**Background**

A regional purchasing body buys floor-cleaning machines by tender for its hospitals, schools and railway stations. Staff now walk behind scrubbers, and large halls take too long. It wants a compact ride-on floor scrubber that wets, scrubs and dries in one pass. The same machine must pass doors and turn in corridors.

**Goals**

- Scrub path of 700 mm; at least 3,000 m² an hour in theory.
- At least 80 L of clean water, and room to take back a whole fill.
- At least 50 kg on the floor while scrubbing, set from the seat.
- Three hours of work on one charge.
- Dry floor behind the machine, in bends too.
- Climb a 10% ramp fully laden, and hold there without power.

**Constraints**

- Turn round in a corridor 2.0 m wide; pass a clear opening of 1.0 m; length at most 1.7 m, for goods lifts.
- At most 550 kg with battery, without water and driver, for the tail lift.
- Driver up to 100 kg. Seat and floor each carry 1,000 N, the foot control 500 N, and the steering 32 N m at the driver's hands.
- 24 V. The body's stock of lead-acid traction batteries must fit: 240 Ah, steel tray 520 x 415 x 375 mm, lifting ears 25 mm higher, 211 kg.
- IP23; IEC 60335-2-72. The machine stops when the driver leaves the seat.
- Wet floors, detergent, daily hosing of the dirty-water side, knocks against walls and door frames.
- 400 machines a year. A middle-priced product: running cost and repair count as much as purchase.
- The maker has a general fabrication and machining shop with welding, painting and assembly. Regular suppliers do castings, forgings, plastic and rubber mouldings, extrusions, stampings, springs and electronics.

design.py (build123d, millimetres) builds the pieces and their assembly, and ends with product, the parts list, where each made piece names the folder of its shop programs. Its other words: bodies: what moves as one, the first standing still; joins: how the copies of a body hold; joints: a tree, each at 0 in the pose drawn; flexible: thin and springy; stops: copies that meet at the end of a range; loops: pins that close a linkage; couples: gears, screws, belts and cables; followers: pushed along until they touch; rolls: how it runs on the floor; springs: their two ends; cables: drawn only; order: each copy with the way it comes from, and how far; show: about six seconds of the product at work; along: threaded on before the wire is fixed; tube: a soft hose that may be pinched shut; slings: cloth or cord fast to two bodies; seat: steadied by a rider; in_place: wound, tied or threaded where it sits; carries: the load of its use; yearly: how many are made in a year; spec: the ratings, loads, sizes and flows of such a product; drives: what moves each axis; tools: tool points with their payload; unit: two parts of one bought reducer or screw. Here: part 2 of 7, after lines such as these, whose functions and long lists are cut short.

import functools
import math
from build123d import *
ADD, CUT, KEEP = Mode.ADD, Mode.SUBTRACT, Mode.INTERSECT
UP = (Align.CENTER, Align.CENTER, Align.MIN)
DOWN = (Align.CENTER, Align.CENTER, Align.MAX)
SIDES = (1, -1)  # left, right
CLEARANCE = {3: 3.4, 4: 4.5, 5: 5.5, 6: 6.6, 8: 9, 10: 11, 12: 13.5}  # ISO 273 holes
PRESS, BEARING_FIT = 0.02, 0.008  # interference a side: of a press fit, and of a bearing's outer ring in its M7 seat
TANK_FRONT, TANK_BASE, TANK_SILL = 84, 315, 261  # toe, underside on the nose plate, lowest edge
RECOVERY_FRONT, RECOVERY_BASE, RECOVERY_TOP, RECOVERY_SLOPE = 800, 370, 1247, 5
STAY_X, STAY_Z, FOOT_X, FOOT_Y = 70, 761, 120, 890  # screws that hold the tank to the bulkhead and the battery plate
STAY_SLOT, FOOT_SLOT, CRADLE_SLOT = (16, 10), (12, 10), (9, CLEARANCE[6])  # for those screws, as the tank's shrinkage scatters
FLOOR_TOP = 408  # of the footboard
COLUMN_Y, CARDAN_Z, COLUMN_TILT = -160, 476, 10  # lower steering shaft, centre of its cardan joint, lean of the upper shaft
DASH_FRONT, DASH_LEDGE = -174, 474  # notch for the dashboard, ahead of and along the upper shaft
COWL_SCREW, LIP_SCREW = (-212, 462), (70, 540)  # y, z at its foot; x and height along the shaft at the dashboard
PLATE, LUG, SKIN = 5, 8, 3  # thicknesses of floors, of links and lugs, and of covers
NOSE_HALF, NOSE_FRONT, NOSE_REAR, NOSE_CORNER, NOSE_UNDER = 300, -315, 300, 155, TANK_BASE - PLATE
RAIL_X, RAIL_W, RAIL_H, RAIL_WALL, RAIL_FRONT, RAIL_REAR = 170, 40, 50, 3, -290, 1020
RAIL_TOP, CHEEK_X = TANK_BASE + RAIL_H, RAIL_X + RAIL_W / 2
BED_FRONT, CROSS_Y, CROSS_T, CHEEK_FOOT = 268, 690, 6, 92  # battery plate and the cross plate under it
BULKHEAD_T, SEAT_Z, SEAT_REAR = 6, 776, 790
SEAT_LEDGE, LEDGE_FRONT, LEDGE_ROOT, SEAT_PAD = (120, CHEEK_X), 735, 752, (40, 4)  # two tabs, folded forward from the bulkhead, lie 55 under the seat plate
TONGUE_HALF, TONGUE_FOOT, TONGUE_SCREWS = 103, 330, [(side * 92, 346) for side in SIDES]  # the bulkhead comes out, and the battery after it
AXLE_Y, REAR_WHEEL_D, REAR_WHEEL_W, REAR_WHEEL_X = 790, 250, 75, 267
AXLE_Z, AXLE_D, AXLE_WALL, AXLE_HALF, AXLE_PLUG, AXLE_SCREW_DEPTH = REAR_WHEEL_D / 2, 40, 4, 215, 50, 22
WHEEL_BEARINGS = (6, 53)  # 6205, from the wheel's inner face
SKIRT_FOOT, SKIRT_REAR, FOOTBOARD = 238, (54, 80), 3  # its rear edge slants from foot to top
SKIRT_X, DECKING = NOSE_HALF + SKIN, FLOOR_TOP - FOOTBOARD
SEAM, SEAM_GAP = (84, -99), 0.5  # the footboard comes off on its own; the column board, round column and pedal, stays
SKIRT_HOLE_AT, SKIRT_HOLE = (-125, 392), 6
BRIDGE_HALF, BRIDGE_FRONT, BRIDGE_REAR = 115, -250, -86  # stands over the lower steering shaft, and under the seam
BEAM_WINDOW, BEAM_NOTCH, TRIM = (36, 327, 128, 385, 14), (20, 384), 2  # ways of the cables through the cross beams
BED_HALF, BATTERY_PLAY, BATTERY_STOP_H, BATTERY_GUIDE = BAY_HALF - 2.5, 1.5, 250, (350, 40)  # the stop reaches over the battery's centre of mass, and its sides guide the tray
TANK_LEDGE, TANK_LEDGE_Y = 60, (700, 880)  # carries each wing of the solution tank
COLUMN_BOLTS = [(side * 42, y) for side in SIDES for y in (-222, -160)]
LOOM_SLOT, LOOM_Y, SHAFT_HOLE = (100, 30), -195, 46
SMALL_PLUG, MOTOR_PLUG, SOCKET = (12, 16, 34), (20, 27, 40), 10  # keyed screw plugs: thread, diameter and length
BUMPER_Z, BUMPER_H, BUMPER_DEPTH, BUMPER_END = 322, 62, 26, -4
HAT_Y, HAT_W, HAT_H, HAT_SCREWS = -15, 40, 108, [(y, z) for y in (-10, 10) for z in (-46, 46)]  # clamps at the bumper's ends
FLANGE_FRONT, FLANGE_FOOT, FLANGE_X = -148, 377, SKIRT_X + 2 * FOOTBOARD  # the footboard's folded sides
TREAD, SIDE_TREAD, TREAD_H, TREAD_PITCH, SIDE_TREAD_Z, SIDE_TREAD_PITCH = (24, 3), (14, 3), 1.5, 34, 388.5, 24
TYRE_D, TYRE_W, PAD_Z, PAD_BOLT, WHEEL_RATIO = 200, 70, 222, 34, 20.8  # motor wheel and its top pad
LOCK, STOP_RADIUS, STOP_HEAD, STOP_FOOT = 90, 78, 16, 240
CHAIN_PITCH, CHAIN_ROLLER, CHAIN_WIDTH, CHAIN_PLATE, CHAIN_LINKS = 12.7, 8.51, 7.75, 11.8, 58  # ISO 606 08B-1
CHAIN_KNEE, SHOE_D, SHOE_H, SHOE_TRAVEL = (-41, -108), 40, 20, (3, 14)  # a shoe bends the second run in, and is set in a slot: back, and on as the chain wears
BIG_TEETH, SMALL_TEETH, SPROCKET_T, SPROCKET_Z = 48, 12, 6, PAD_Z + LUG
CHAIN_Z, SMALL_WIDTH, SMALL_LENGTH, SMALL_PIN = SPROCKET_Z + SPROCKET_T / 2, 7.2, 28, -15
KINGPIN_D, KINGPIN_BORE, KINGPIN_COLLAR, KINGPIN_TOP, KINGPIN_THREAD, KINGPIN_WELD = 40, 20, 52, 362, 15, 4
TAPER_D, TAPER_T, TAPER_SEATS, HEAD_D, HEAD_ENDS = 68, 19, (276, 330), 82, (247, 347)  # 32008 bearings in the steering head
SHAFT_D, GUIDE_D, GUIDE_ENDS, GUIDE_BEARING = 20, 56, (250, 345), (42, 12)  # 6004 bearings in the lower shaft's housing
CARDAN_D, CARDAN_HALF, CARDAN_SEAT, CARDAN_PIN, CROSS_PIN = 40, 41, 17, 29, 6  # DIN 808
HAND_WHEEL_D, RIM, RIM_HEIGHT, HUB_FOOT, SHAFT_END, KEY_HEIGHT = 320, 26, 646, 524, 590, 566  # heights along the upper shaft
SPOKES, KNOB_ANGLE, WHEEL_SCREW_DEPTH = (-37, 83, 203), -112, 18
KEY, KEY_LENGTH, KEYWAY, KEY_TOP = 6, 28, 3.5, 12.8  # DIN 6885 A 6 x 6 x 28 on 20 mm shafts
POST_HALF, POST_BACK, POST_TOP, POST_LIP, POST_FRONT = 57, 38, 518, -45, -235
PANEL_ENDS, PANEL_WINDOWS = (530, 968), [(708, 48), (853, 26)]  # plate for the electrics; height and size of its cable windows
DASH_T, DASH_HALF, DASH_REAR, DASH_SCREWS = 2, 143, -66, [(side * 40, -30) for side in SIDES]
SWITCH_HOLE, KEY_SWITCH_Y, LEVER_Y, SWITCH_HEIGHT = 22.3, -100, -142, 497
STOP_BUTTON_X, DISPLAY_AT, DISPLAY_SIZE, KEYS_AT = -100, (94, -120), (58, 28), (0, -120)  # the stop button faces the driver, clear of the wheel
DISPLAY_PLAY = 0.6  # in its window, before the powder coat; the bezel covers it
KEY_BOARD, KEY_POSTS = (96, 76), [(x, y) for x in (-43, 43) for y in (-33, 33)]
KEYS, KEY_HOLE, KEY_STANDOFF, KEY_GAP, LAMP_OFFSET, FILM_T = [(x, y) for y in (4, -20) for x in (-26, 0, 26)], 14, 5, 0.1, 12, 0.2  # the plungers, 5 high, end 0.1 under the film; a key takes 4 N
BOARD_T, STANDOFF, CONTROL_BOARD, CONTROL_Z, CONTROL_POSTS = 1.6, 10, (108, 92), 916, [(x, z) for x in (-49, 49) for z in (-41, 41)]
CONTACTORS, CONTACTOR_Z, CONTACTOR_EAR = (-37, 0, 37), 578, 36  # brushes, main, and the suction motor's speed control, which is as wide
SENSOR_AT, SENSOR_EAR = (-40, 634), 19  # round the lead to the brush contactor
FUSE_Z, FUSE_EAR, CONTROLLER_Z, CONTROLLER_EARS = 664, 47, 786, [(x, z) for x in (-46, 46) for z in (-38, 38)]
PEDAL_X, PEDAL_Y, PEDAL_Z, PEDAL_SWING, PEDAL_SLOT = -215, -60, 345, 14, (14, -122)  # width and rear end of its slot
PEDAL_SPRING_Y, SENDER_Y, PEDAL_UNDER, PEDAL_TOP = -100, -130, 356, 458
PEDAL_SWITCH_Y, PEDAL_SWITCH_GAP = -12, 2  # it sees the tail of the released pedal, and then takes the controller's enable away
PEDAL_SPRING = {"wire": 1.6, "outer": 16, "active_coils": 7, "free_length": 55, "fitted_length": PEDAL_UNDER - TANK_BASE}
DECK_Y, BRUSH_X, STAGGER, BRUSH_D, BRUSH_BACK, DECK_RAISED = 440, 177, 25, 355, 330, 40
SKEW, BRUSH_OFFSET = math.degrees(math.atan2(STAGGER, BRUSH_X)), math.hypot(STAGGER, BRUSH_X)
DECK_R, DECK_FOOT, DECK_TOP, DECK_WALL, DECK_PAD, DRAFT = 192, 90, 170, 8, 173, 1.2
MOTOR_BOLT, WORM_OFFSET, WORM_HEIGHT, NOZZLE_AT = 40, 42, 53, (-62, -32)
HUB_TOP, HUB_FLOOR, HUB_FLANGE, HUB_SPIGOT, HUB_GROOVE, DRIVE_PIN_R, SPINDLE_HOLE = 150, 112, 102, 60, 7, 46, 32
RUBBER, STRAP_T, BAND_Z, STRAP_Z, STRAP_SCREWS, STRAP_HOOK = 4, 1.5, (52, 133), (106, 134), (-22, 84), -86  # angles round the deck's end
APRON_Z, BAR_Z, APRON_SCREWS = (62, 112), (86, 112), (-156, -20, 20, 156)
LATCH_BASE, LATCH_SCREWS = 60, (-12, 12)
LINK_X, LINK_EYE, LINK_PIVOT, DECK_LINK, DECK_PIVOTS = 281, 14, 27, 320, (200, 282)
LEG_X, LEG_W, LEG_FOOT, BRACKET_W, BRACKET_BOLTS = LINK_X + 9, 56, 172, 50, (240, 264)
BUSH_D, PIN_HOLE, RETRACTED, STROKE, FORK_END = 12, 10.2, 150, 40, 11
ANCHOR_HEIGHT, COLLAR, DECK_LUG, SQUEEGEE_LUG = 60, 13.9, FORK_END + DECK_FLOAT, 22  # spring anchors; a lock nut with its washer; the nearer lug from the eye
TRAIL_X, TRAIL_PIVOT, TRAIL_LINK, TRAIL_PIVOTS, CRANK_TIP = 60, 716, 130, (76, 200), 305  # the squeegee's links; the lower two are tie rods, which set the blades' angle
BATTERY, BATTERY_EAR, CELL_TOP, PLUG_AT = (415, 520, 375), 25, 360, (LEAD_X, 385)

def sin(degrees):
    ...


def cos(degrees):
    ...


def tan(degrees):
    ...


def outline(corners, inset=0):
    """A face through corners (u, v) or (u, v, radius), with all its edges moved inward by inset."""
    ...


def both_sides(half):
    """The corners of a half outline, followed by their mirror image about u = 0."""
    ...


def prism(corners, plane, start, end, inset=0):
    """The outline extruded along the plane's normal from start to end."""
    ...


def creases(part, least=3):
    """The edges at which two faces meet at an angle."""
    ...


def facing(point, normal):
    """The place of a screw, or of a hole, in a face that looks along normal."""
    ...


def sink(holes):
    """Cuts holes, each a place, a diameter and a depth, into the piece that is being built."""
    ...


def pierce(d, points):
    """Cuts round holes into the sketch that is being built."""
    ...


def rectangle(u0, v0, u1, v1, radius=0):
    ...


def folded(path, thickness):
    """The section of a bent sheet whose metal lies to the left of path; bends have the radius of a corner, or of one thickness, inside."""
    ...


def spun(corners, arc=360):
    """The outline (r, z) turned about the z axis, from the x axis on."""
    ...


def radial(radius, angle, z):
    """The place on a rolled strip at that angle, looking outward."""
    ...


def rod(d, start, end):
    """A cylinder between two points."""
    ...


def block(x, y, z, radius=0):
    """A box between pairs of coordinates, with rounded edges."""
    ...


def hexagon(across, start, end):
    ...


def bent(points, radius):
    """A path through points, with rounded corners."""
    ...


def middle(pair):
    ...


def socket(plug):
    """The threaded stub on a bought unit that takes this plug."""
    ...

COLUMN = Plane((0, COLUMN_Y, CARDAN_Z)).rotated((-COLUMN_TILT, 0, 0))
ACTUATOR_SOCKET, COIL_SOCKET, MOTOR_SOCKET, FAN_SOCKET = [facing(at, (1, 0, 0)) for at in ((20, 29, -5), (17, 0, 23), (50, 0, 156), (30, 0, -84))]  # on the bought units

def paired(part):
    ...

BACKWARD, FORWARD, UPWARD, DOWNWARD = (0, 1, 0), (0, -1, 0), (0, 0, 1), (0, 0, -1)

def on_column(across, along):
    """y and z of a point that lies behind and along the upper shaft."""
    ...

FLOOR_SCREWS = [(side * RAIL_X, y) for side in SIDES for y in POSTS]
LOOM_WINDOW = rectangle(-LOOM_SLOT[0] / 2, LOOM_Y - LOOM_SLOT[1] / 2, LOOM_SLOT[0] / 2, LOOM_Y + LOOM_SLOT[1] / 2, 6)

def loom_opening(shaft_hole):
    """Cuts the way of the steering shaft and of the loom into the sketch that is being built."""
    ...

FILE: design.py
def make_bulkhead():
    """Its two ledges carry the seat plate on rubber pads."""
    notch, top = SEAT_LEDGE[0] - BULKHEAD_T, SEAT_Z - SEAT_PAD[1]
    with BuildPart() as plate:
        with BuildSketch(Plane.XZ):
            add(outline(both_sides([(TONGUE_HALF, TONGUE_FOOT, 6), (TONGUE_HALF, RECOVERY_BASE), (CHEEK_X, RECOVERY_BASE), (CHEEK_X, LEDGE_ROOT), (notch, LEDGE_ROOT), (notch, SEAT_Z - 1, 4)])))
            add(outline(rectangle(-130, RECOVERY_BASE + 60, 130, SEAT_Z - 90, 40)), mode=CUT)
            pierce(CLEARANCE[8], TONGUE_SCREWS)
            with Locations(*[(side * STAY_X, STAY_Z) for side in SIDES]):
                SlotOverall(*STAY_SLOT, rotation=90, mode=CUT)
        extrude(amount=BULKHEAD_T)
        add(paired(prism(folded([(0, LEDGE_ROOT), (0, top, 1.5 * BULKHEAD_T), (LEDGE_FRONT - RECOVERY_FRONT, top)], BULKHEAD_T), Plane.YZ, *SEAT_LEDGE)))
    return plate.part


def make_seat_pad():
    with BuildPart() as pad:
        with BuildSketch():
            RectangleRounded(SEAT_PAD[0], SEAT_PAD[0], 4)
        extrude(amount=SEAT_PAD[1])
    return pad.part


def make_bulkhead_rib():
    with BuildPart() as rib:
        with BuildSketch(Plane.XZ):
            add(outline(both_sides([(TONGUE_HALF, TONGUE_FOOT, 6), (TONGUE_HALF, RAIL_TOP)])))
            pierce(8, TONGUE_SCREWS)
        extrude(amount=LUG)
    return rib.part


def make_battery_stop():
    """A wall before the battery, with gussets that run on as guides along its sides."""
    front, bend = RECOVERY_FRONT - BULKHEAD_T - BATTERY[1] - BATTERY_PLAY - SKIN, 1.5 * SKIN
    rear, low = front + BATTERY_GUIDE[0], BATTERY_GUIDE[1]
    with BuildPart() as stop:
        add(prism(folded([(-BED_HALF, rear), (-BED_HALF, front, bend), (BED_HALF, front, bend), (BED_HALF, rear)], SKIN), Plane.XY, 0, BATTERY_STOP_H))
        add(prism([(front, 0), (rear, 0), (rear, low, 12), (front + BATTERY_STOP_H, low, 60), (front + 40, BATTERY_STOP_H, 20), (front, BATTERY_STOP_H)], Plane.YZ, -300, 300), mode=KEEP)
    return stop.part


def make_tank_ledge():
    """About the middle of the edge that is welded to the cheek."""
    half = (TANK_LEDGE_Y[1] - TANK_LEDGE_Y[0]) / 2
    with BuildPart() as ledge:
        with BuildSketch():
            add(outline([(0, -half), (TANK_LEDGE, -half, 12), (TANK_LEDGE, half, 12), (0, half)]))
        extrude(amount=-LUG)
    return ledge.part


def make_axle_tube():
    with BuildPart() as tube:
        Cylinder(AXLE_D / 2, 2 * AXLE_HALF)
        Cylinder(AXLE_D / 2 - AXLE_WALL, 2 * AXLE_HALF, mode=CUT)
    return tube.part


def make_stub_axle():
    """From the end of the axle tube outward; 25 mm seats for 6205 bearings."""
    plug, shoulder = AXLE_D / 2 - AXLE_WALL - 0.15, REAR_WHEEL_X - AXLE_HALF + WHEEL_BEARINGS[0]
    end = REAR_WHEEL_X - AXLE_HALF + WHEEL_BEARINGS[1] + 15
    with BuildPart() as stub:
        add(spun([(0, -AXLE_PLUG), (plug - 1, -AXLE_PLUG), (plug, 1 - AXLE_PLUG), (plug, 0), (AXLE_D / 2, 0), (AXLE_D / 2, 8), (16, 16), (16, shoulder), (12.5, shoulder), (12.5, end - 1), (11.5, end), (0, end)]))
        sink([(Pos(0, 0, end), 10, AXLE_SCREW_DEPTH)])
    return stub.part


def make_leg():
    with BuildPart() as leg:
        with BuildSketch(Plane.YZ):
            add(outline(both_sides([(LEG_W / 2, NOSE_UNDER), (LEG_W / 2, LEG_FOOT, 6)])))
            pierce(8, [(0, z) for z in DECK_PIVOTS])
        extrude(amount=LUG / 2, both=True)
    return leg.part


def make_skirt():
    path = [(-SKIRT_X, SKIRT_REAR[1]), (-SKIRT_X, NOSE_FRONT - SKIN, NOSE_CORNER), (SKIRT_X, NOSE_FRONT - SKIN, NOSE_CORNER), (SKIRT_X, SKIRT_REAR[1])]
    with BuildPart() as skirt:
        add(prism(folded(path, SKIN), Plane.XY, SKIRT_FOOT, DECKING))
        add(prism([(-400, SKIRT_FOOT), (SKIRT_REAR[0], SKIRT_FOOT, 4), (SKIRT_REAR[1], DECKING), (-400, DECKING)], Plane.YZ, -400, 400), mode=KEEP)
        sink([(facing((side * SKIRT_X, HAT_Y + y, BUMPER_Z + z), (side, 0, 0)), CLEARANCE[5], SKIN) for side in SIDES for y, z in HAT_SCREWS])
        sink([(facing((SKIRT_HOLE_AT[0], NOSE_FRONT - SKIN, SKIRT_HOLE_AT[1]), FORWARD), SKIRT_HOLE, SKIN)])
    return skirt.part


def make_bridge():
    path = [(BRIDGE_HALF, TANK_BASE), (BRIDGE_HALF, DECKING, 1.5 * LUG), (-BRIDGE_HALF, DECKING, 1.5 * LUG), (-BRIDGE_HALF, TANK_BASE)]
    with BuildPart() as bridge:
        add(prism(folded(path, LUG), Plane.XZ, -BRIDGE_REAR, -BRIDGE_FRONT))
        with BuildSketch(Plane.XY.offset(DECKING)):
            Rectangle(600, 600)
            loom_opening(SHAFT_HOLE)
            pierce(8, COLUMN_BOLTS)
        extrude(amount=-100, mode=KEEP)
    return bridge.part


def make_cross_beam():
    """From rail to rail, before and behind the steering head, whose moment it takes; the footboard lies on it"""
    end, (notch, floor) = RAIL_X - RAIL_W / 2, BEAM_NOTCH
    with BuildPart() as beam:
        with BuildSketch(Plane.XZ):
            add(outline(both_sides([(end, TANK_BASE), (end, DECKING), (notch, DECKING, 4), (notch, floor, 8)])))
            window = outline(rectangle(*BEAM_WINDOW))
            add([window, window.mirror(Plane.YZ)], mode=CUT)
        extrude(amount=LUG / 2, both=True)
    return beam.part


def trim_ring(window, plane, start, end):
    """A channel that lines a window in plates that lie from start to end"""
    with BuildPart() as trim:
        add(prism(window, plane, start - TRIM, end + TRIM, -2 * TRIM))
        add(prism(window, plane, start, end, -3 * TRIM) - prism(window, plane, start - LUG, end + LUG), mode=CUT)
        add(prism(window, plane, start - LUG, end + LUG, TRIM), mode=CUT)
    return trim.part


def make_edge_trim():
    return trim_ring(rectangle(*BEAM_WINDOW), Plane.XZ, -LUG / 2, LUG / 2)


def make_loom_trim():
    return trim_ring(LOOM_WINDOW, Plane.XY, DECKING - LUG, FLOOR_TOP + PLATE)


def make_stop_lug():
    """A gusset on the steering head that the stop screw's head meets at full lock"""
    root, clear = math.sqrt((HEAD_D / 2) ** 2 - (STOP_HEAD / 2) ** 2), HEAD_ENDS[0] + 2
    with BuildPart() as lug:
        with BuildSketch(Plane.XZ):
            add(outline([(root, NOSE_UNDER), (root, clear), (STOP_RADIUS - 17, clear, 3), (STOP_RADIUS - 11, STOP_FOOT, 3), (STOP_RADIUS + 8, STOP_FOOT, 3), (STOP_RADIUS + 40, NOSE_UNDER)]))
        extrude(amount=LUG / 2, both=True)
    return lug.part


def make_steering_head(stock=0):
    """Seats for the outer rings of two 32008 bearings and for a lip seal; stock is left in them until it is welded in."""
    (foot, top), (lower, upper), seat, outside = HEAD_ENDS, TAPER_SEATS, TAPER_D / 2 - BEARING_FIT - stock, HEAD_D / 2
    mouth = TAPER_D / 2 + 1
    with BuildPart() as head:
        add(spun([(mouth, foot), (outside - 1, foot), (outside, foot + 1), (outside, top - 1), (outside - 1, top), (mouth, top), (seat, top - mouth + seat), (seat, upper),
                  (30, upper), (30, lower), (seat, lower), (seat, foot + mouth - seat)]))
    return head.part


def make_shaft_housing(stock=0):
    """Seats for two 6004 bearings; stock is left in them until it is welded in."""
    (foot, top), (ring, width), outside = GUIDE_ENDS, GUIDE_BEARING, GUIDE_D / 2
    seat, mouth = ring / 2 - BEARING_FIT - stock, ring / 2 + 0.5
    with BuildPart() as housing:
        add(spun([(mouth, foot), (outside - 1, foot), (outside, foot + 1), (outside, top - 1), (outside - 1, top), (mouth, top), (seat, top - mouth + seat), (seat, top - width),
                  (18, top - width), (18, foot + width), (seat, foot + width), (seat, foot + mouth - seat)]))
    return housing.part


def make_pedal_boss():
    length = -PEDAL_X - CHEEK_X - LUG / 2 - 1
    with BuildPart() as boss:
        add(spun([(4, 0), (12, 0), (12, length - 1), (11, length), (4, length)]))
    return boss.part


def make_anchor_lug():
    """About the hole in which the anchor's eye bolt slides."""
    with BuildPart() as lug:
        with BuildSketch(Plane.XZ):
            add(outline(both_sides([(25, -ANCHOR_HEIGHT), (16, 17, 14)])))
            pierce(10.4, [(0, 0)])
        extrude(amount=LUG)
    return lug.part


def make_trail_lug():
    foot, top = TRAIL_PIVOTS[0] - 16, TRAIL_PIVOTS[1] + 16
    with BuildPart() as lug:
        with BuildSketch(Plane.YZ):
            add(outline([(CROSS_Y + CROSS_T - TRAIL_PIVOT, foot, 8), (16, foot, 14), (16, top, 14), (CROSS_Y + CROSS_T - TRAIL_PIVOT, top + 20)]))
            pierce(8, [(0, z) for z in TRAIL_PIVOTS])
        extrude(amount=LUG / 2, both=True)
    return lug.part


# ---------------------------------------------------------------- footboard, bumper and rear wheels
def tread_ribs():
    """x, y and slant of the ribs on top, which keep clear of the cowl, the pedal and the screws."""
    ribs = []
    for i in range(-8, 9):
        for j in range(-8, 3):
            x, y = i * TREAD_PITCH, j * TREAD_PITCH - 14
            corner = math.hypot(max(abs(x) - NOSE_HALF + NOSE_CORNER, 0), max(NOSE_FRONT + NOSE_CORNER - y, 0))
            taken = (abs(x) < 100 and y < -110) or (abs(x - PEDAL_X) < 24 and y < PEDAL_SLOT[1] + 18) or any(math.dist((x, y), screw) < 21 for screw in FLOOR_SCREWS)
            if corner < NOSE_CORNER - 16 and not taken:
                ribs.append((x, y, 45 if (i + j) % 2 else -45))
    return ribs


def side_ribs():
    """Side, y and slant of the ribs on the folded sides."""
    ribs = [(side, FLANGE_FRONT + 21 + i * SIDE_TREAD_PITCH, 45 if i % 2 else -45) for side in SIDES for i in range(9)]
    return [(side, y, slant) for side, y, slant in ribs if side > 0 or abs(y - SEAM[1]) > 14]


def on_column_board(x, y):
    return x < SEAM[0] and y < SEAM[1]


def column_corner(gap):
    """The corner of the floor that the column board takes, grown by gap."""
    return prism(rectangle(-400, -400, SEAM[0] + gap, SEAM[1] + gap), Plane.XY, FLANGE_FOOT - 5, FLOOR_TOP + 5)


@functools.cache
def tread_floor():
    """Both boards, before they are parted."""
    def rib(size):
        with BuildPart(mode=Mode.PRIVATE) as form:
            with BuildSketch():
                Rectangle(size[0] + 2 * TREAD_H, size[1] + 2 * TREAD_H)
            with BuildSketch(Plane.XY.offset(TREAD_H)):
                Rectangle(*size)
            loft(ruled=True)
        return form.part

    top, side, rear = rib(TREAD), rib(SIDE_TREAD), SKIRT_REAR[1] + 1
    ribs = [(Pos(x, y, FLOOR_TOP) * Rot(0, 0, slant), top) for x, y, slant in tread_ribs()]
    ribs += [(Pos(s * FLANGE_X, y, SIDE_TREAD_Z) * Rot(0, s * 90, 0) * Rot(0, 0, slant), side) for s, y, slant in side_ribs()]
    with BuildPart() as board:
        with BuildSketch(Plane.XY.offset(DECKING)):
            add(outline(both_sides([(SKIRT_X, NOSE_FRONT - SKIN, NOSE_CORNER + SKIN), (SKIRT_X, rear)])))
            loom_opening(SHAFT_HOLE)
            pierce(CLEARANCE[8], COLUMN_BOLTS)
            pierce(CLEARANCE[6], FLOOR_SCREWS)
            add(outline(rectangle(PEDAL_X - PEDAL_SLOT[0] / 2, -400, PEDAL_X + PEDAL_SLOT[0] / 2, PEDAL_SLOT[1])), mode=CUT)
        extrude(amount=FOOTBOARD)
        add(paired(prism(folded([(FLANGE_X, FLANGE_FOOT), (FLANGE_X, FLOOR_TOP), (NOSE_HALF, FLOOR_TOP)], FOOTBOARD), Plane.XZ, -rear, -FLANGE_FRONT)))
        add([at * form for at, form in ribs])
        add([at * Pos(0, 0, -FOOTBOARD) * form for at, form in ribs], mode=CUT)
    return board.part


def make_footboard():
    with BuildPart() as board:
        add(tread_floor())
        add(column_corner(SEAM_GAP), mode=CUT)
    return board.part


def make_column_board():
    with BuildPart() as board:
        add(tread_floor())
        add(column_corner(-SEAM_GAP), mode=KEEP)
    return board.part


def make_bumper():
    path = bent([(SKIRT_X, BUMPER_END, 0), (SKIRT_X, NOSE_FRONT - SKIN, 0), (-SKIRT_X, NOSE_FRONT - SKIN, 0), (-SKIRT_X, BUMPER_END, 0)], NOSE_CORNER + SKIN)
    with BuildPart() as bumper:
        with BuildSketch(Plane.XZ.offset(-BUMPER_END)):
            add(outline([(SKIRT_X, -BUMPER_H / 2), (SKIRT_X + BUMPER_DEPTH, -22, 14), (SKIRT_X + BUMPER_DEPTH, 22, 14), (SKIRT_X, BUMPER_H / 2)]))
        sweep(path=path)
    return bumper.part


def make_bumper_clamp():
    """On the skirt's face, x outward; it presses the bumper in by half a millimetre."""
    upper = [(0, HAT_H / 2), (0, BUMPER_H / 2 + 2), (BUMPER_DEPTH - 0.5, 21)]
    with BuildPart() as clamp:
        add(prism(folded([*upper, *[(x, -z) for x, z in upper[::-1]]], SKIN), Plane.XZ, -HAT_W / 2, HAT_W / 2))
        sink([(facing((SKIN, y, z), (1, 0, 0)), CLEARANCE[5], SKIN) for y, z in HAT_SCREWS])
    return clamp.part


def rim_rib(radius, middle):
    """The section of the rib round a rim, over which the tyre is moulded"""
    return [(radius, middle - 15), (radius + 5, middle - 15), (radius + 5, middle + 15), (radius, middle + 15)]


def make_rear_tyre():
    with BuildPart() as tyre:
        add(spun([(100, 0), (REAR_WHEEL_D / 2, 0, 9), (REAR_WHEEL_D / 2, REAR_WHEEL_W, 9), (100, REAR_WHEEL_W), *rim_rib(100, REAR_WHEEL_W / 2)[::-1]]))
    return tyre.part


def make_rear_hub():
    inner, outer, face, seat = WHEEL_BEARINGS[0], WHEEL_BEARINGS[1] + 15, REAR_WHEEL_W, 26 - BEARING_FIT
    with BuildPart() as hub:
        add(spun([(seat, inner), (35, inner, 3), (37, 34, 5), (90, 34, 5), (93, 1), (100, 1), *rim_rib(100, face / 2), (100, face - 1), (94, face - 1, 2), (90, face - 18, 6), (39, face - 18, 6), (35, outer + 1, 3),
                  (seat, outer + 1), (seat, outer - 15), (22, outer - 15), (22, inner + 15), (seat, inner + 15)]))
        with BuildSketch(Plane.XY.offset(face - 18)):
            with PolarLocations(65, 4, 60):
                SlotOverall(46, 28, rotation=90)
        extrude(amount=-6, taper=30, mode=CUT)
    return hub.part


# ---------------------------------------------------------------- motor wheel: a bought unit, drawn along z, which points to the driver's left; y is up
MOTOR_WHEEL = Location(Plane((0, 0, TYRE_D / 2), x_dir=(0, 1, 0), z_dir=(1, 0, 0)))
PAD_BOLTS = [(x * PAD_BOLT, y * PAD_BOLT) for x in SIDES for y in SIDES]
PAD_HEIGHT = PAD_Z - TYRE_D / 2


def make_motor_frame():
    with BuildPart() as frame:
        add(spun([(7.6, -76), (58, -76, 3), (58, -40), (55, -40), (55, 70), (7.6, 70)]))
        add(block((-46, 46), (PAD_HEIGHT - 18, PAD_HEIGHT), (-64, 46), 3))
        add(prism(both_sides([(52, 0), (42, PAD_HEIGHT - 10)]), Plane.XY, -62, -42))
        add(spun([(0, -90), (7.6, -90), (7.6, -66), (50, -66), (50, 62), (7.6, 62), (7.6, 80), (0, 80)]), mode=CUT)
        sink([(facing((x, PAD_HEIGHT, z), (0, 1, 0)), 10, 18) for x, z in PAD_BOLTS] + [(facing((0, PAD_HEIGHT, 0), (0, 1, 0)), 22, 12)])
    return frame.part


def make_motor_magnets():
    with BuildPart() as magnets:
        add(spun(rectangle(40, -48, 50, 48)))
    return magnets.part


def make_motor_armature():
    with BuildPart() as armature:
        add(spun([(0, -100), (7.5, -100), (7.5, -64), (18, -64), (18, -50), (39, -46), (39, 46), (20, 56), (7.5, 56), (7.5, 108), (0, 108)]))
    return armature.part


def make_motor_brake():
    with BuildPart() as brake:
        add(spun([(0, -112), (53, -112, 6), (53, -76), (8, -76), (8, -102), (0, -102)]))
    return brake.part


def make_motor_bearing():
    with BuildPart() as bearing:
        add(spun(rectangle(55, -16, 68, 16)))
    return bearing.part


def make_motor_gears():
    with BuildPart() as gears:
        add(spun(rectangle(8, 78, 50, 106)))
    return gears.part


def make_motor_cone():
    """The wheel's hub. Its end cover has a seam and three socket screws, and from each of these two pairs of ribs run down to sunk screws."""
    with BuildPart() as cone:
        add(spun([(68, -TYRE_W / 2), (80, -TYRE_W / 2), *rim_rib(80, 0), (80, TYRE_W / 2 + 9, 2), (76, TYRE_W / 2 + 10), (71, 88, 90), (56, 121), (52, 121), (52, 123), (55, 123), (52, 131, 4), (0, 133),
                  (0, 120), (44, 118), (50, 106), (50, 76), (58, 72), (60, 16), (68, 16)]))
        rib = prism([(64, 44), (79, 44), (73, 90, 90), (56, 120), (54, 108)], Plane.XZ, -1.2, 1.2)
        for angle in (150, 30, -90):
            turn = Rot(0, 0, angle)
            add([turn * Rot(0, 0, spread) * Pos(54, 0, 120) * Rot(lean, 0, 0) * Pos(-54, 0, -120) * rib for side in SIDES for spread, lean in ((side * 2, side * 1), (side * 18, side * 4))])
            add([turn * rod(18, (53, 0, 108), (53, 0, 131)), turn * rod(10, (53, 0, 131), (53, 0, 137))])
            add([turn * Rot(0, 0, side * 13) * rod(11, (75, 0, 56), (75, 0, 95)) for side in SIDES], mode=CUT)
            add([turn * Rot(0, 0, side * 13) * rod(8.5, (75, 0, 44), (75, 0, 61)) for side in SIDES])
            add([turn * Pos(53, 0) * hexagon(5, 133, 137), *[turn * Rot(0, 0, side * 13) * Pos(75, 0) * hexagon(4, 58, 61) for side in SIDES]], mode=CUT)
    return cone.part


def make_front_tyre():
    with BuildPart() as tyre:
        add(spun([(80, -TYRE_W / 2), (TYRE_D / 2, -TYRE_W / 2, 9), (TYRE_D / 2, TYRE_W / 2, 9), (80, TYRE_W / 2), *rim_rib(80, 0)[::-1]]))
    return tyre.part


# ---------------------------------------------------------------- steering
def pitch_radius(teeth):
    return CHAIN_PITCH / 2 / sin(180 / teeth)


def chain_pins():
    """The chain's pins, clockwise from where it leaves the large sprocket."""
    big, small, knee, column = pitch_radius(BIG_TEETH), pitch_radius(SMALL_TEETH), Vector(CHAIN_KNEE), Vector(0, COLUMN_Y)
    slant = math.degrees(math.asin((small - big) / COLUMN_Y))
    leaves = math.degrees(math.atan2((knee - column).Y, knee.X) + math.acos(small / (knee - column).length)) - 360
    meets = math.degrees(math.atan2(knee.Y, knee.X) - math.acos(big / knee.length))
    second_run = Wire.make_polygon([column + Vector(small, 0).rotate(Axis.Z, leaves), knee, Vector(big, 0).rotate(Axis.Z, meets)], close=False)
    run, wrap = -COLUMN_Y * cos(slant) / CHAIN_PITCH, SMALL_TEETH * (-slant - leaves) / 360
    back, pins = CHAIN_LINKS - run - wrap - BIG_TEETH * (360 + meets + slant) / 360, []
    for step in range(CHAIN_LINKS):
        if step < run:
            pin = Vector(big, -step * CHAIN_PITCH).rotate(Axis.Z, -slant)
        elif step < run + wrap:
            pin = column + Vector(small, 0).rotate(Axis.Z, -slant - (step - run) * 360 / SMALL_TEETH)
        elif step < run + wrap + back:
            pin = second_run @ ((step - run - wrap) / back)
        else:
            pin = Vector(big, 0).rotate(Axis.Z, -slant + (CHAIN_LINKS - step) * 360 / BIG_TEETH)
        pins.append(pin)
    return pins


def shoe_place():
    """Against the middle of the link at the chain's knee; x points at the chain."""
    pins = chain_pins()
    a, b = min(zip(pins, pins[1:]), key=lambda link: ((link[0] + link[1]) / 2 - Vector(CHAIN_KNEE)).length)
    inward = (b - a).normalized().rotate(Axis.Z, -90)
    return Plane((a + b) / 2 - inward * (SHOE_D + CHAIN_PLATE) / 2, x_dir=inward, z_dir=UPWARD).location


def sprocket_outline(teeth, pin):
    """Teeth with a seat at the chain's pin, which is given from the sprocket's centre."""
    radius, seat, phase = pitch_radius(teeth), CHAIN_ROLLER / 2 + 0.12, math.degrees(math.atan2(pin.Y, pin.X))
    side, tip = Vector(radius - seat * cos(56), seat * sin(56)), Vector(radius + 3, 0).rotate(Axis.Z, 180 / teeth - 0.7 / (radius + 3) * 180 / math.pi)
    edges = []
    for i in range(teeth):
        def turned(point, flip=1, more=0):
            return Vector(point.X, flip * point.Y).rotate(Axis.Z, phase + (i + more) * 360 / teeth)
        edges += [Edge.make_line(turned(tip, -1), turned(side, -1)), Edge.make_three_point_arc(turned(side, -1), turned(Vector(radius - seat, 0)), turned(side)),
                  Edge.make_line(turned(side), turned(tip)), Edge.make_line(turned(tip), turned(tip, -1, 1))]
    return Face(Wire(edges))


def make_steering_sprocket():
    with BuildPart() as sprocket:
        with BuildSketch():
            add(sprocket_outline(BIG_TEETH, chain_pins()[0]))
            pierce(KINGPIN_COLLAR + 0.2, [(0, 0)])  # centred on the kingpin's collar
            pierce(CLEARANCE[10], PAD_BOLTS)
            pierce(10.2, [(0, STOP_RADIUS)])
        extrude(amount=SPROCKET_T)
    return sprocket.part


def make_small_sprocket():
    with BuildPart() as sprocket:
        with BuildSketch():
            add(sprocket_outline(SMALL_TEETH, min(chain_pins(), key=lambda pin: pin.Y) - Vector(0, COLUMN_Y)))
        extrude(amount=SMALL_WIDTH / 2, both=True)
        add(rod(33, (0, 0, 0), (0, 0, SMALL_WIDTH / 2 - SMALL_LENGTH)))
        Cylinder(SHAFT_D / 2, 80, mode=CUT)
        add(rod(CROSS_PIN, (0, -30, SMALL_PIN), (0, 30, SMALL_PIN)), mode=CUT)
    return sprocket.part


def make_chain():
    pins = chain_pins()
    links = [Location((a + b) / 2, (0, 0, math.degrees(math.atan2(b.Y - a.Y, b.X - a.X)))) for a, b in zip(pins, pins[1:] + pins[:1])]
    with BuildPart() as chain:
        with BuildSketch():
            with Locations(*pins):
                Circle(CHAIN_ROLLER / 2)
        extrude(amount=CHAIN_WIDTH / 2, both=True)
        for layer in (0, 1):
            with BuildSketch(Plane.XY.offset(CHAIN_WIDTH / 2 + 1.6 * layer), Plane.XY.offset(-CHAIN_WIDTH / 2 - 1.6 * layer - 1.6)):
                with Locations(*links[layer::2]):
                    SlotCenterToCenter(CHAIN_PITCH, CHAIN_PLATE - layer)
            extrude(amount=1.6)
    return chain.part


def make_wheel_plate():
    with BuildPart() as plate:
        with BuildSketch():
            RectangleRounded(2 * PAD_BOLT + 32, 2 * PAD_BOLT + 32, 16)
            pierce(KINGPIN_D + 0.4, [(0, 0)])
            pierce(CLEARANCE[10], PAD_BOLTS)
        extrude(amount=LUG)
    return plate.part


def make_kingpin():
    """Hollow for the motor's leads; 40 mm seats for 32008 bearings, and M40 x 1.5 on top. Its foot is chamfered for a weld from below, which is dressed flush."""
    bore, seat, collar, (lower, upper) = KINGPIN_BORE / 2, KINGPIN_D / 2, KINGPIN_COLLAR / 2, TAPER_SEATS
    with BuildPart() as kingpin:
        add(spun([(bore + 1, PAD_Z + 1), (seat - KINGPIN_WELD, PAD_Z + 1), (seat, PAD_Z + 1 + KINGPIN_WELD), (seat, SPROCKET_Z), (collar, SPROCKET_Z), (collar, lower - TAPER_T - 1), (collar - 1, lower - TAPER_T),
                  (seat, lower - TAPER_T), (seat, KINGPIN_TOP - 1), (seat - 1, KINGPIN_TOP), (bore + 1, KINGPIN_TOP), (bore, KINGPIN_TOP - 1), (bore, PAD_Z + 2)]))
    return kingpin.part


def make_kingpin_liner():
    """Keeps the motor wheel's leads off the steel; about the kingpin's top"""
    outside, foot = KINGPIN_BORE / 2 + 2 * PRESS, PAD_Z + 2 - KINGPIN_TOP
    with BuildPart() as liner:
        add(spun([(outside - 1, foot), (outside, foot), (outside, 0), (outside + 4, 0), (outside + 4, 2), (outside - 1, 2, 1.5)]))
    return liner.part


def make_lower_shaft():
    foot, collar, top, r = CHAIN_Z + SMALL_WIDTH / 2 - SMALL_LENGTH, CHAIN_Z + SMALL_WIDTH / 2, CARDAN_Z - CARDAN_SEAT, SHAFT_D / 2
    lower, upper = GUIDE_ENDS
    with BuildPart() as shaft:
        add(spun([(0, foot), (r - 1, foot), (r, foot + 1), (r, collar), (13, collar), (13, lower), (r, lower), (r, upper), (r - 0.5, upper), (r - 0.5, upper + 1.3), (r, upper + 1.3),
                  (r, top - 1), (r - 1, top), (0, top)]))
        add([rod(CROSS_PIN, (0, -r, z), (0, r, z)) for z in (CHAIN_Z + SMALL_PIN, CARDAN_Z - CARDAN_PIN)], mode=CUT)
    return shaft.part


def keyway(z):
    """The seat of a key in a 20 mm shaft, on its +x side."""
    with BuildPart(mode=Mode.PRIVATE) as seat:
        with BuildSketch(Plane.YZ.offset(SHAFT_D / 2 - KEYWAY)):
            with Locations((0, z)):
                SlotOverall(KEY_LENGTH, KEY, rotation=90)
        extrude(amount=KEY)
    return seat.part


def make_upper_shaft():
    r = SHAFT_D / 2
    with BuildPart() as shaft:
        add(spun([(0, CARDAN_SEAT), (r - 1, CARDAN_SEAT), (r, CARDAN_SEAT + 1), (r, SHAFT_END - 1), (r - 1, SHAFT_END), (0, SHAFT_END)]))
        add([rod(CROSS_PIN, (0, -r, CARDAN_PIN), (0, r, CARDAN_PIN)), keyway(KEY_HEIGHT)], mode=CUT)
        sink([(Pos(0, 0, SHAFT_END), 8, WHEEL_SCREW_DEPTH)])
    return shaft.part


def make_cardan_fork(pin_way):
    """About the centre of the cross; the ears lie on x, the hub below."""
    with BuildPart() as fork:
        add(prism([(-9, -20), (9, -20), (9, 9, 8.9), (-9, 9, 8.9)], Plane.YZ, -30, 30))
        Box(22, 30, 60, mode=CUT)
        Cylinder(CARDAN_D / 2, 80, mode=KEEP)
        add(spun([(SHAFT_D / 2, -CARDAN_HALF), (CARDAN_D / 2, -CARDAN_HALF, 1), (CARDAN_D / 2, -14), (0, -14), (0, -CARDAN_SEAT), (SHAFT_D / 2, -CARDAN_SEAT)]))
        across = Vector(pin_way) * 30
        add([rod(8.06, (-30, 0, 0), (30, 0, 0)), rod(CROSS_PIN, Vector(0, 0, -CARDAN_PIN) - across, Vector(0, 0, -CARDAN_PIN) + across)], mode=CUT)
    return fork.part


def make_cardan_cross():
    with BuildPart() as cross:
        add([rod(8, (-19, 0, 0), (19, 0, 0)), rod(8, (0, -19, 0), (0, 19, 0)), rod(11, (-10.9, 0, 0), (10.9, 0, 0)), rod(11, (0, -10.9, 0), (0, 10.9, 0))])
        Box(15, 15, 15)
    return cross.part


def make_hand_wheel():
    """Along the upper shaft: a dished wheel with three spokes and a spinner knob."""
    ring = (HAND_WHEEL_D - RIM) / 2
    with BuildPart(mode=Mode.PRIVATE) as spoke:
        for radius, z, width, depth in ((14, 598, 46, 30), (75, 621, 40, 22), (ring - 2, RIM_HEIGHT - 2, 32, 17)):
            with BuildSketch(Plane((radius, 0, z), x_dir=(0, 1, 0), z_dir=(cos(20), 0, sin(20)))):
                Ellipse(width / 2, depth / 2)
        loft()
    with BuildPart() as wheel:
        with Locations((0, 0, RIM_HEIGHT)):
            Torus(ring, RIM / 2, rotation=(0, 0, KNOB_ANGLE))
        add([spoke.part.rotate(Axis.Z, angle) for angle in SPOKES])
        add(spun([(0, HUB_FOOT), (23, HUB_FOOT, 2), (25, 570, 30), (42, 600, 12), (40, 622, 8), (0, 622)]))
        add(Rot(0, 0, KNOB_ANGLE) * Pos(ring, 0, RIM_HEIGHT) * spun([(0, 2), (10, 2), (10, 20, 4), (26, 30, 9), (25, 56, 12), (0, 56)]))
        add([rod(SHAFT_D, (0, 0, HUB_FOOT), (0, 0, SHAFT_END)), block((0, KEY_TOP), (-KEY / 2, KEY / 2), (HUB_FOOT, SHAFT_END - 4))], mode=CUT)
        sink([(Pos(0, 0, 622), CLEARANCE[8], 40), (Pos(0, 0, 622), 22, 622 - SHAFT_END - 6)])
    return wheel.part


# ---------------------------------------------------------------- column
PANEL_FACE = Plane.XZ.offset(-POST_FRONT).location  # x across, y up, z forward
DASH_TOP = POST_TOP + DASH_T
POST_HEEL = COLUMN_Y + POST_BACK / cos(COLUMN_TILT) + (FLOOR_TOP - CARDAN_Z) * tan(COLUMN_TILT)
DEVICE_SCREWS = {"contactor": [(x, CONTACTOR_Z + side * CONTACTOR_EAR) for x in CONTACTORS for side in SIDES], "fuses": [(side * FUSE_EAR, FUSE_Z) for side in SIDES],
                 "controller": [(x, CONTROLLER_Z + z) for x, z in CONTROLLER_EARS], "sensor": [(SENSOR_AT[0] + SENSOR_EAR, SENSOR_AT[1])]}


def make_post_back():
    path = [(POST_FRONT, FLOOR_TOP), (POST_HEEL, FLOOR_TOP), on_column(POST_BACK, POST_TOP), on_column(POST_LIP, POST_TOP)]
    with BuildPart() as back:
        add(prism(folded(path, PLATE), Plane.YZ, -POST_HALF, POST_HALF))
        add(prism(LOOM_WINDOW, Plane.XY, FLOOR_TOP, FLOOR_TOP + PLATE), mode=CUT)
        sink([(Pos(x, y, FLOOR_TOP + PLATE), CLEARANCE[8], PLATE) for x, y in COLUMN_BOLTS] + [(Pos(0, COLUMN_Y, FLOOR_TOP + PLATE), SHAFT_D + 4, PLATE)])
        sink([(COLUMN.location * Pos(x, y, POST_TOP), d, PLATE) for d, points in ((23, [(0, 0)]), (5, DASH_SCREWS)) for x, y in points])
    return back.part

def make_post_side():
    step = DASH_REAR + 8
    with BuildPart() as side:
        with BuildSketch(Plane.YZ):
            add(outline([(POST_FRONT, FLOOR_TOP), (POST_HEEL, FLOOR_TOP), (*on_column(POST_BACK, POST_TOP), 10), on_column(step, POST_TOP), (*on_column(step, DASH_LEDGE), 6), (POST_FRONT, PANEL_ENDS[1])]))
            pierce(CLEARANCE[6], [COWL_SCREW])
        extrude(amount=SKIN / 2, both=True)
    return side.part


def make_electrics_plate():
    with BuildPart() as plate:
        with BuildSketch():
            add(outline(rectangle(-POST_HALF, PANEL_ENDS[0], POST_HALF, PANEL_ENDS[1])))
            for z, height in PANEL_WINDOWS:
                with Locations((0, z)):
                    RectangleRounded(2 * POST_HALF - 16, height, 8, mode=CUT)
            pierce(4, [point for points in DEVICE_SCREWS.values() for point in points])
            pierce(4.2, [(x, CONTROL_Z + z) for x, z in CONTROL_POSTS])
        extrude(amount=-PLATE)
    return plate.part


def make_dashboard():
    """Along the upper shaft: a lid with a lip against the cowl, folded sides and rear, and a tongue on the post."""
    front, rear, half, foot, tongue = DASH_FRONT + 2 * DASH_T, DASH_REAR - 2 * DASH_T, DASH_HALF - 2 * DASH_T, DASH_LEDGE + 2, POST_HALF + 1
    with BuildPart() as dash:
        with BuildSketch(Plane.XY.offset(POST_TOP)):
            add(outline(both_sides([(half, front), (half, rear), (tongue + 4, rear), (tongue + 4, rear - 3), (tongue, rear - 3), (tongue, -18, 6)])))
            pierce(CLEARANCE[5], DASH_SCREWS)
            with Locations(DISPLAY_AT):
                Rectangle(*[size + DISPLAY_PLAY for size in DISPLAY_SIZE], mode=CUT)
            with Locations(KEYS_AT):
                pierce(4.2, KEY_POSTS)
                pierce(KEY_HOLE, KEYS)
                pierce(5, [(x, y + LAMP_OFFSET) for x, y in KEYS])
        extrude(amount=DASH_T)
        add(prism(folded([(front + 5, POST_TOP), (DASH_FRONT, POST_TOP), (DASH_FRONT, LIP_SCREW[1] + 12)][::-1], DASH_T), Plane.YZ, -LIP_SCREW[0] - 20, LIP_SCREW[0] + 20))
        add(paired(prism(folded([(DASH_HALF, foot), (DASH_HALF, DASH_TOP), (half - 5, DASH_TOP)], DASH_T), Plane.XZ, 2 - rear, -2 - front)))
        add(paired(prism(folded([(DASH_REAR, foot), (DASH_REAR, DASH_TOP), (rear - 5, DASH_TOP)], DASH_T), Plane.YZ, tongue + 4, half - 2)))
        sink([(facing((side * LIP_SCREW[0], DASH_FRONT + DASH_T, LIP_SCREW[1]), BACKWARD), CLEARANCE[5], DASH_T) for side in SIDES])
        sink([(facing((DASH_HALF, y, SWITCH_HEIGHT), (1, 0, 0)), SWITCH_HOLE, DASH_T) for y in (KEY_SWITCH_Y, LEVER_Y)])
        sink([(facing((STOP_BUTTON_X, DASH_REAR, SWITCH_HEIGHT), BACKWARD), SWITCH_HOLE, DASH_T)])
    return dash.part


def make_key_film():
    """Seals the keys and lamps."""
    with BuildPart() as film:
        with BuildSketch():
            RectangleRounded(KEY_BOARD[0] + 8, KEY_BOARD[1] + 4, 6)
        extrude(amount=FILM_T)
    return film.part


def bare_board(size, posts):
    with BuildPart() as board:
        with BuildSketch():
            Rectangle(*size)
            pierce(3.2, posts)
        extrude(amount=BOARD_T)
    return board.part


def make_key_board():
    return bare_board(KEY_BOARD, KEY_POSTS)


def make_control_board():
    return bare_board(CONTROL_BOARD, CONTROL_POSTS)


def panel_switch(head):
    """A switch for a 22 mm hole in the dashboard, with an M22 x 1 barrel; the panel's face is z = 0."""
    with BuildPart() as switch:
        add(spun([(0, -38), (10, -38, 1), (10, -14), (11, -14), (11, 0), (15, 0), *head]))
    return switch.part


def make_key_switch():
    with BuildPart() as switch:
        add(panel_switch([(15, 6, 2), (10, 8), (0, 8)]))
        add(prism([(-4, 8), (4, 8), (4, 13), (11, 16, 3), (11, 32, 6), (-11, 32, 6), (-11, 16, 3), (-4, 13)], Plane.YZ, -2, 2))
    return switch.part


def make_direction_switch():
    with BuildPart() as switch:
        add(panel_switch([(15, 4), (0, 4)]))
        boot = spun([(0, 0), *[point for i in range(4) for point in ((14 - 2.5 * i, 3 + 6 * i), (10.5 - 2.2 * i, 6 + 6 * i))], (4, 38), (7, 42, 3), (6, 54, 4), (0, 54)])
        add(Pos(0, 0, 2) * Rot(0, -18, 0) * boot & block((-40, 40), (-40, 40), (3, 80)))
    return switch.part


def make_stop_button():
    return panel_switch([(15, 8), (10, 9), (10, 18), (20, 18, 1), (20, 28, 6), (0, 31)])


def make_display():
    with BuildPart() as display:
        Box(*DISPLAY_SIZE, 9, align=DOWN)
        Box(DISPLAY_SIZE[0] + 6, DISPLAY_SIZE[1] + 6, 2, align=UP)
    return display.part


def make_contactor():
    with BuildPart() as contactor:
        add([block((-16, 16), (-28, 28), (0, 46), 2), block((-8, 8), (-CONTACTOR_EAR - 6, CONTACTOR_EAR + 6), (0, 3))])
        add([rod(7, (x, -34, 32), (x, 34, 32)) for x in (-10, 10)])
        sink([(Pos(0, side * CONTACTOR_EAR, 3), CLEARANCE[4], 3) for side in SIDES])
    return contactor.part


def make_suction_control():
    """With the studs and ears of a contactor, and cooling ribs."""
    with BuildPart() as control:
        add(make_contactor())
        add([block((x - 1, x + 1), (-24, 24), (45, 49)) for x in range(-12, 13, 6)])
    return control.part


def make_fuse_box():
    with BuildPart() as box:
        add([block((-41, 41), (-16, 16), (0, 40), 2), block((-FUSE_EAR - 6, FUSE_EAR + 6), (-8, 8), (0, 3))])
        add([block((x - 5, x + 5), (-11, 11), (40, 46)) for x in range(-30, 31, 15)])
        sink([(Pos(side * FUSE_EAR, 0, 3), CLEARANCE[4], 3) for side in SIDES])
    return box.part


def make_current_sensor():
    with BuildPart() as sensor:
        add([block((-11, 11), (-5, 5), (20, 44), 2), block((-2, 11), (-5, 5), (0, 22)), block((9, SENSOR_EAR + 6), (-5, 5), (0, 3))])
        add(rod(12, (0, -5, 32), (0, 5, 32)), mode=CUT)
        sink([(Pos(SENSOR_EAR, 0, 3), CLEARANCE[4], 3)])
    return sensor.part


def make_traction_controller():
    with BuildPart() as controller:
        add([block((-52, 52), (-46, 46), (0, 3)), block((-40, 40), (-46, 46), (1, 40), 1)])
        add([block((x - 1.5, x + 1.5), (-40, 40), (40, 48)) for x in range(-32, 33, 8)])
        sink([(Pos(x, y, 3), CLEARANCE[4], 3) for x, y in CONTROLLER_EARS])
    return controller.part


def make_steering_switch():
    """From the top of the nose plate down to 3 mm over the stop screw."""
    with BuildPart() as switch:
        add([rod(12, (0, 0, SPROCKET_Z + SPROCKET_T + 13 - TANK_BASE), (0, 0, 8)), hexagon(17, 0, 4)])
    return switch.part


# ---------------------------------------------------------------- pedal
def make_pedal_arm():
    """About its pivot; the tail is its upper stop, the heel its lower one, and a tooth seats the spring."""
    floor, under, top, spring, reach = TANK_BASE - PEDAL_Z, PEDAL_UNDER - PEDAL_Z, PEDAL_TOP - PEDAL_Z, PEDAL_SPRING_Y - PEDAL_Y, 100
    heel, tail, flag = (floor + reach * sin(PEDAL_SWING)) / cos(PEDAL_SWING), PEDAL_SWITCH_Y - PEDAL_Y + 8, floor + PEDAL_SWITCH_GAP
    with BuildPart() as arm:
        with BuildSketch(Plane.YZ):
            add(outline([(36, floor), (38, flag), (tail, flag), (tail, flag + 9, 4), (16, 18, 16), (-62, 38, 24), (-72, 62, 40), (-100, top - 10, 12), (-94, top), (-140, top), (-120, top - 14, 16), (-90, 56, 24), (-106, 14, 10), (-reach, heel),
                         (8 - reach, heel + 1), (16 - reach, under, 3), (spring - 4.5, under), (spring - 4, under - 8), (spring + 4, under - 8), (spring + 4.5, under), (-24, under, 4),
                         (-14, -16, 8), (16, -16, 8), (26, floor)]))
            pierce(BUSH_D, [(0, 0)])
        extrude(amount=LUG / 2, both=True)
    return arm.part


def make_pedal_pad():
    top = PEDAL_TOP - PEDAL_Z
    with BuildPart() as pad:
        add(prism(folded([(-152, top), (-86, top, 6), (-52, top - 14)], SKIN), Plane.YZ, -28, 28))
    return pad.part


def make_sender_body():
    """From the underside of the nose plate."""
    with BuildPart() as body:
        add(spun([(0, -44), (10, -44, 2), (10, 0), (6, 0), (6, 20), (2.55, 20), (2.55, 10), (4.05, 10), (4.05, -14), (0, -14)]))
    return body.part


def make_sender_plunger():
    tip = PEDAL_UNDER - NOSE_UNDER
    with BuildPart() as plunger:
        add(spun([(0, 6), (4, 6), (4, 10), (2.5, 10), (2.5, tip, 2.4), (0, tip)]))
    return plunger.part


def make_pedal_switch():
    """From the underside of the nose plate, in whose top its face lies flush."""
    with BuildPart() as switch:
        add([rod(12, (0, 0, -40), (0, 0, PLATE)), hexagon(17, -4, 0)])
    return switch.part


def coil(spring):
    with BuildPart() as tube:
        add(spun(rectangle(spring["outer"] / 2 - spring["wire"], 0, spring["outer"] / 2, spring["fitted_length"])))
    return tube.part


def make_pedal_spring():
    return coil(PEDAL_SPRING)


# ---------------------------------------------------------------- brush deck, drawn about its middle
DECK = Pos(0, DECK_Y, 0)
DECK_HALVES = [Rot(0, 0, 0), Rot(0, 0, 180)]  # the right half is the left one turned round
BRUSH_AXES = [turn * Pos(BRUSH_X, STAGGER) for turn in DECK_HALVES]
DECK_ENDS = [at * Rot(0, 0, SKEW) for at in BRUSH_AXES]
MOTOR_BOLTS = [(MOTOR_BOLT * cos(angle), MOTOR_BOLT * sin(angle)) for angle in range(45, 360, 90)]
BRACKET_Y = LINK_PIVOT + DECK_LINK
BRACKET_FEET = [(side * x, BRACKET_Y - DECK_Y) for side in SIDES for x in BRACKET_BOLTS]
RIM_FACES = [turn * Rot(0, 0, SKEW) * Pos(0, -DECK_R, DECK_FOOT) * Rot(90 - DRAFT, 0, 0) for turn in DECK_HALVES]  # straight sides: x along, y up from the rim's foot
APRON_SCREW_Z, STRAP_Z_MIDDLE = middle(BAR_Z) - DECK_FOOT, middle(STRAP_Z)
LATCH_AT = (BRUSH_OFFSET - 105, STRAP_Z_MIDDLE + 2 - DECK_FOOT)
RIM_HOLES = [*[face * Pos(x, APRON_SCREW_Z) for face in RIM_FACES for x in APRON_SCREWS], *[face * Pos(LATCH_AT[0] + x, LATCH_AT[1]) for face in RIM_FACES for x in LATCH_SCREWS],
             *[end * radial(DECK_R, angle, STRAP_Z_MIDDLE) for end in DECK_ENDS for angle in STRAP_SCREWS]]


def deck_room():
    with BuildPart(mode=Mode.PRIVATE) as room:
        with BuildSketch(Plane.XY.offset(DECK_FOOT)):
            SlotCenterToCenter(2 * BRUSH_OFFSET, 2 * (DECK_R - DECK_WALL), rotation=SKEW)
        extrude(amount=DECK_TOP - DECK_WALL - DECK_FOOT, taper=DRAFT)
        fillet(room.faces().sort_by(Axis.Z)[-1].edges(), 4)
    return room.part


def deck_casting(stock=0):
    """A drafted pan with pads for the gearmotors and the lift brackets; stock is left on the pads for facing."""
    with BuildPart() as pan:
        with BuildSketch(Plane.XY.offset(DECK_FOOT)):
            SlotCenterToCenter(2 * BRUSH_OFFSET, 2 * DECK_R, rotation=SKEW)
        extrude(amount=DECK_TOP - DECK_FOOT, taper=DRAFT)
        fillet(pan.faces().sort_by(Axis.Z)[-1].edges(), 7)
        add(deck_room(), mode=CUT)
        with BuildSketch(Plane.XY.offset(DECK_TOP)):
            with Locations(*BRUSH_AXES):
                Circle(55)
            with Locations(*[(side * middle(BRACKET_BOLTS), BRACKET_Y - DECK_Y) for side in SIDES]):
                RectangleRounded(50, 44, 10)
        extrude(amount=DECK_PAD - DECK_TOP + stock, taper=10)
        fillet([edge for edge in creases(pan.part) if abs(edge.center().Z - DECK_TOP) < 0.1], 2.5)
    return pan.part


def make_deck():
    with BuildPart() as deck:
        add(deck_casting())
        for axis in BRUSH_AXES:
            top = axis * Pos(0, 0, DECK_PAD)
            sink([(top, SPINDLE_HOLE, 20), (top * Pos(*NOZZLE_AT), 12, 20), *[(top * Pos(*bolt), CLEARANCE[8], 20) for bolt in MOTOR_BOLTS]])
        sink([(Pos(x, y, DECK_PAD), 8, 20) for x, y in BRACKET_FEET])
        sink([(at, 5, 14) for at in RIM_HOLES])
    return deck.part


def make_brush_gearbox():
    """On its mounting face, about the output shaft; the worm lies along x."""
    with BuildPart() as case:
        add(spun([(0, 0), (52, 0), (52, 30, 3), (50, 34), (50, 78, 8), (26, 82, 3), (26, 89, 3), (0, 89)]))
        add([rod(58, (-52, WORM_OFFSET, WORM_HEIGHT), (50, WORM_OFFSET, WORM_HEIGHT)), rod(100, (-60, WORM_OFFSET, WORM_HEIGHT), (-50, WORM_OFFSET, WORM_HEIGHT))])
        add(rod(25.06, (0, 0, 0), (0, 0, 60)), mode=CUT)
        add(rod(60.2, (0, 0, 30), (0, 0, 54)), mode=CUT)
        sink([(facing((x, y, 0), DOWNWARD), 8, 18) for x, y in MOTOR_BOLTS])
    return case.part


def make_brush_motor():
    with BuildPart() as motor:
        add(spun([(0, 0), (50, 0), (50, 135), (48, 136), (48, 140), (50, 141), (50, 172, 8), (20, 175), (0, 175)]))
        add(MOTOR_SOCKET * socket(MOTOR_PLUG))
    return motor.part


def make_brush_spindle():
    shoulder, end = HUB_TOP - DECK_PAD, HUB_FLOOR + 0.5 - DECK_PAD
    with BuildPart() as spindle:
        add(spun([(0, end), (9, end), (10, end + 1), (10, shoulder), (12.5, shoulder), (12.5, 30.1), (30, 30.1), (30, 53.9), (12.5, 53.9), (12.5, 59), (0, 59)]))
        add(keyway(middle((HUB_TOP, HUB_FLOOR)) - DECK_PAD), mode=CUT)
        sink([(facing((0, 0, end), DOWNWARD), 8, 22)])
    return spindle.part


DRIVE_PINS = [(DRIVE_PIN_R * cos(angle), DRIVE_PIN_R * sin(angle)) for angle in (60, 180, 300)]


def make_brush_hub():
    """Keyed to the spindle; the brush snaps into the groove of its spigot."""
    spigot, foot = HUB_SPIGOT / 2, HUB_FLANGE - 20
    with BuildPart() as hub:
        add(spun([(18, foot), (spigot - 2, foot), (spigot, foot + 4), (spigot, HUB_FLANGE - HUB_GROOVE), (spigot - 1, HUB_FLANGE - HUB_GROOVE), (spigot - 1, HUB_FLANGE), (56, HUB_FLANGE), (57, HUB_FLANGE + 1),
                  (57, HUB_FLOOR - 1), (56, HUB_FLOOR), (22, HUB_FLOOR, 3), (22, HUB_TOP - 1), (21, HUB_TOP), (SHAFT_D / 2 + 0.5, HUB_TOP), (SHAFT_D / 2, HUB_TOP - 0.5), (SHAFT_D / 2, HUB_FLOOR), (18, HUB_FLOOR)]))
        add(block((0, KEY_TOP), (-KEY / 2, KEY / 2), (HUB_FLOOR, HUB_TOP)), mode=CUT)
        sink([(Pos(x, y, HUB_FLOOR), 10, HUB_FLOOR - HUB_FLANGE) for x, y in DRIVE_PINS])
    return hub.part
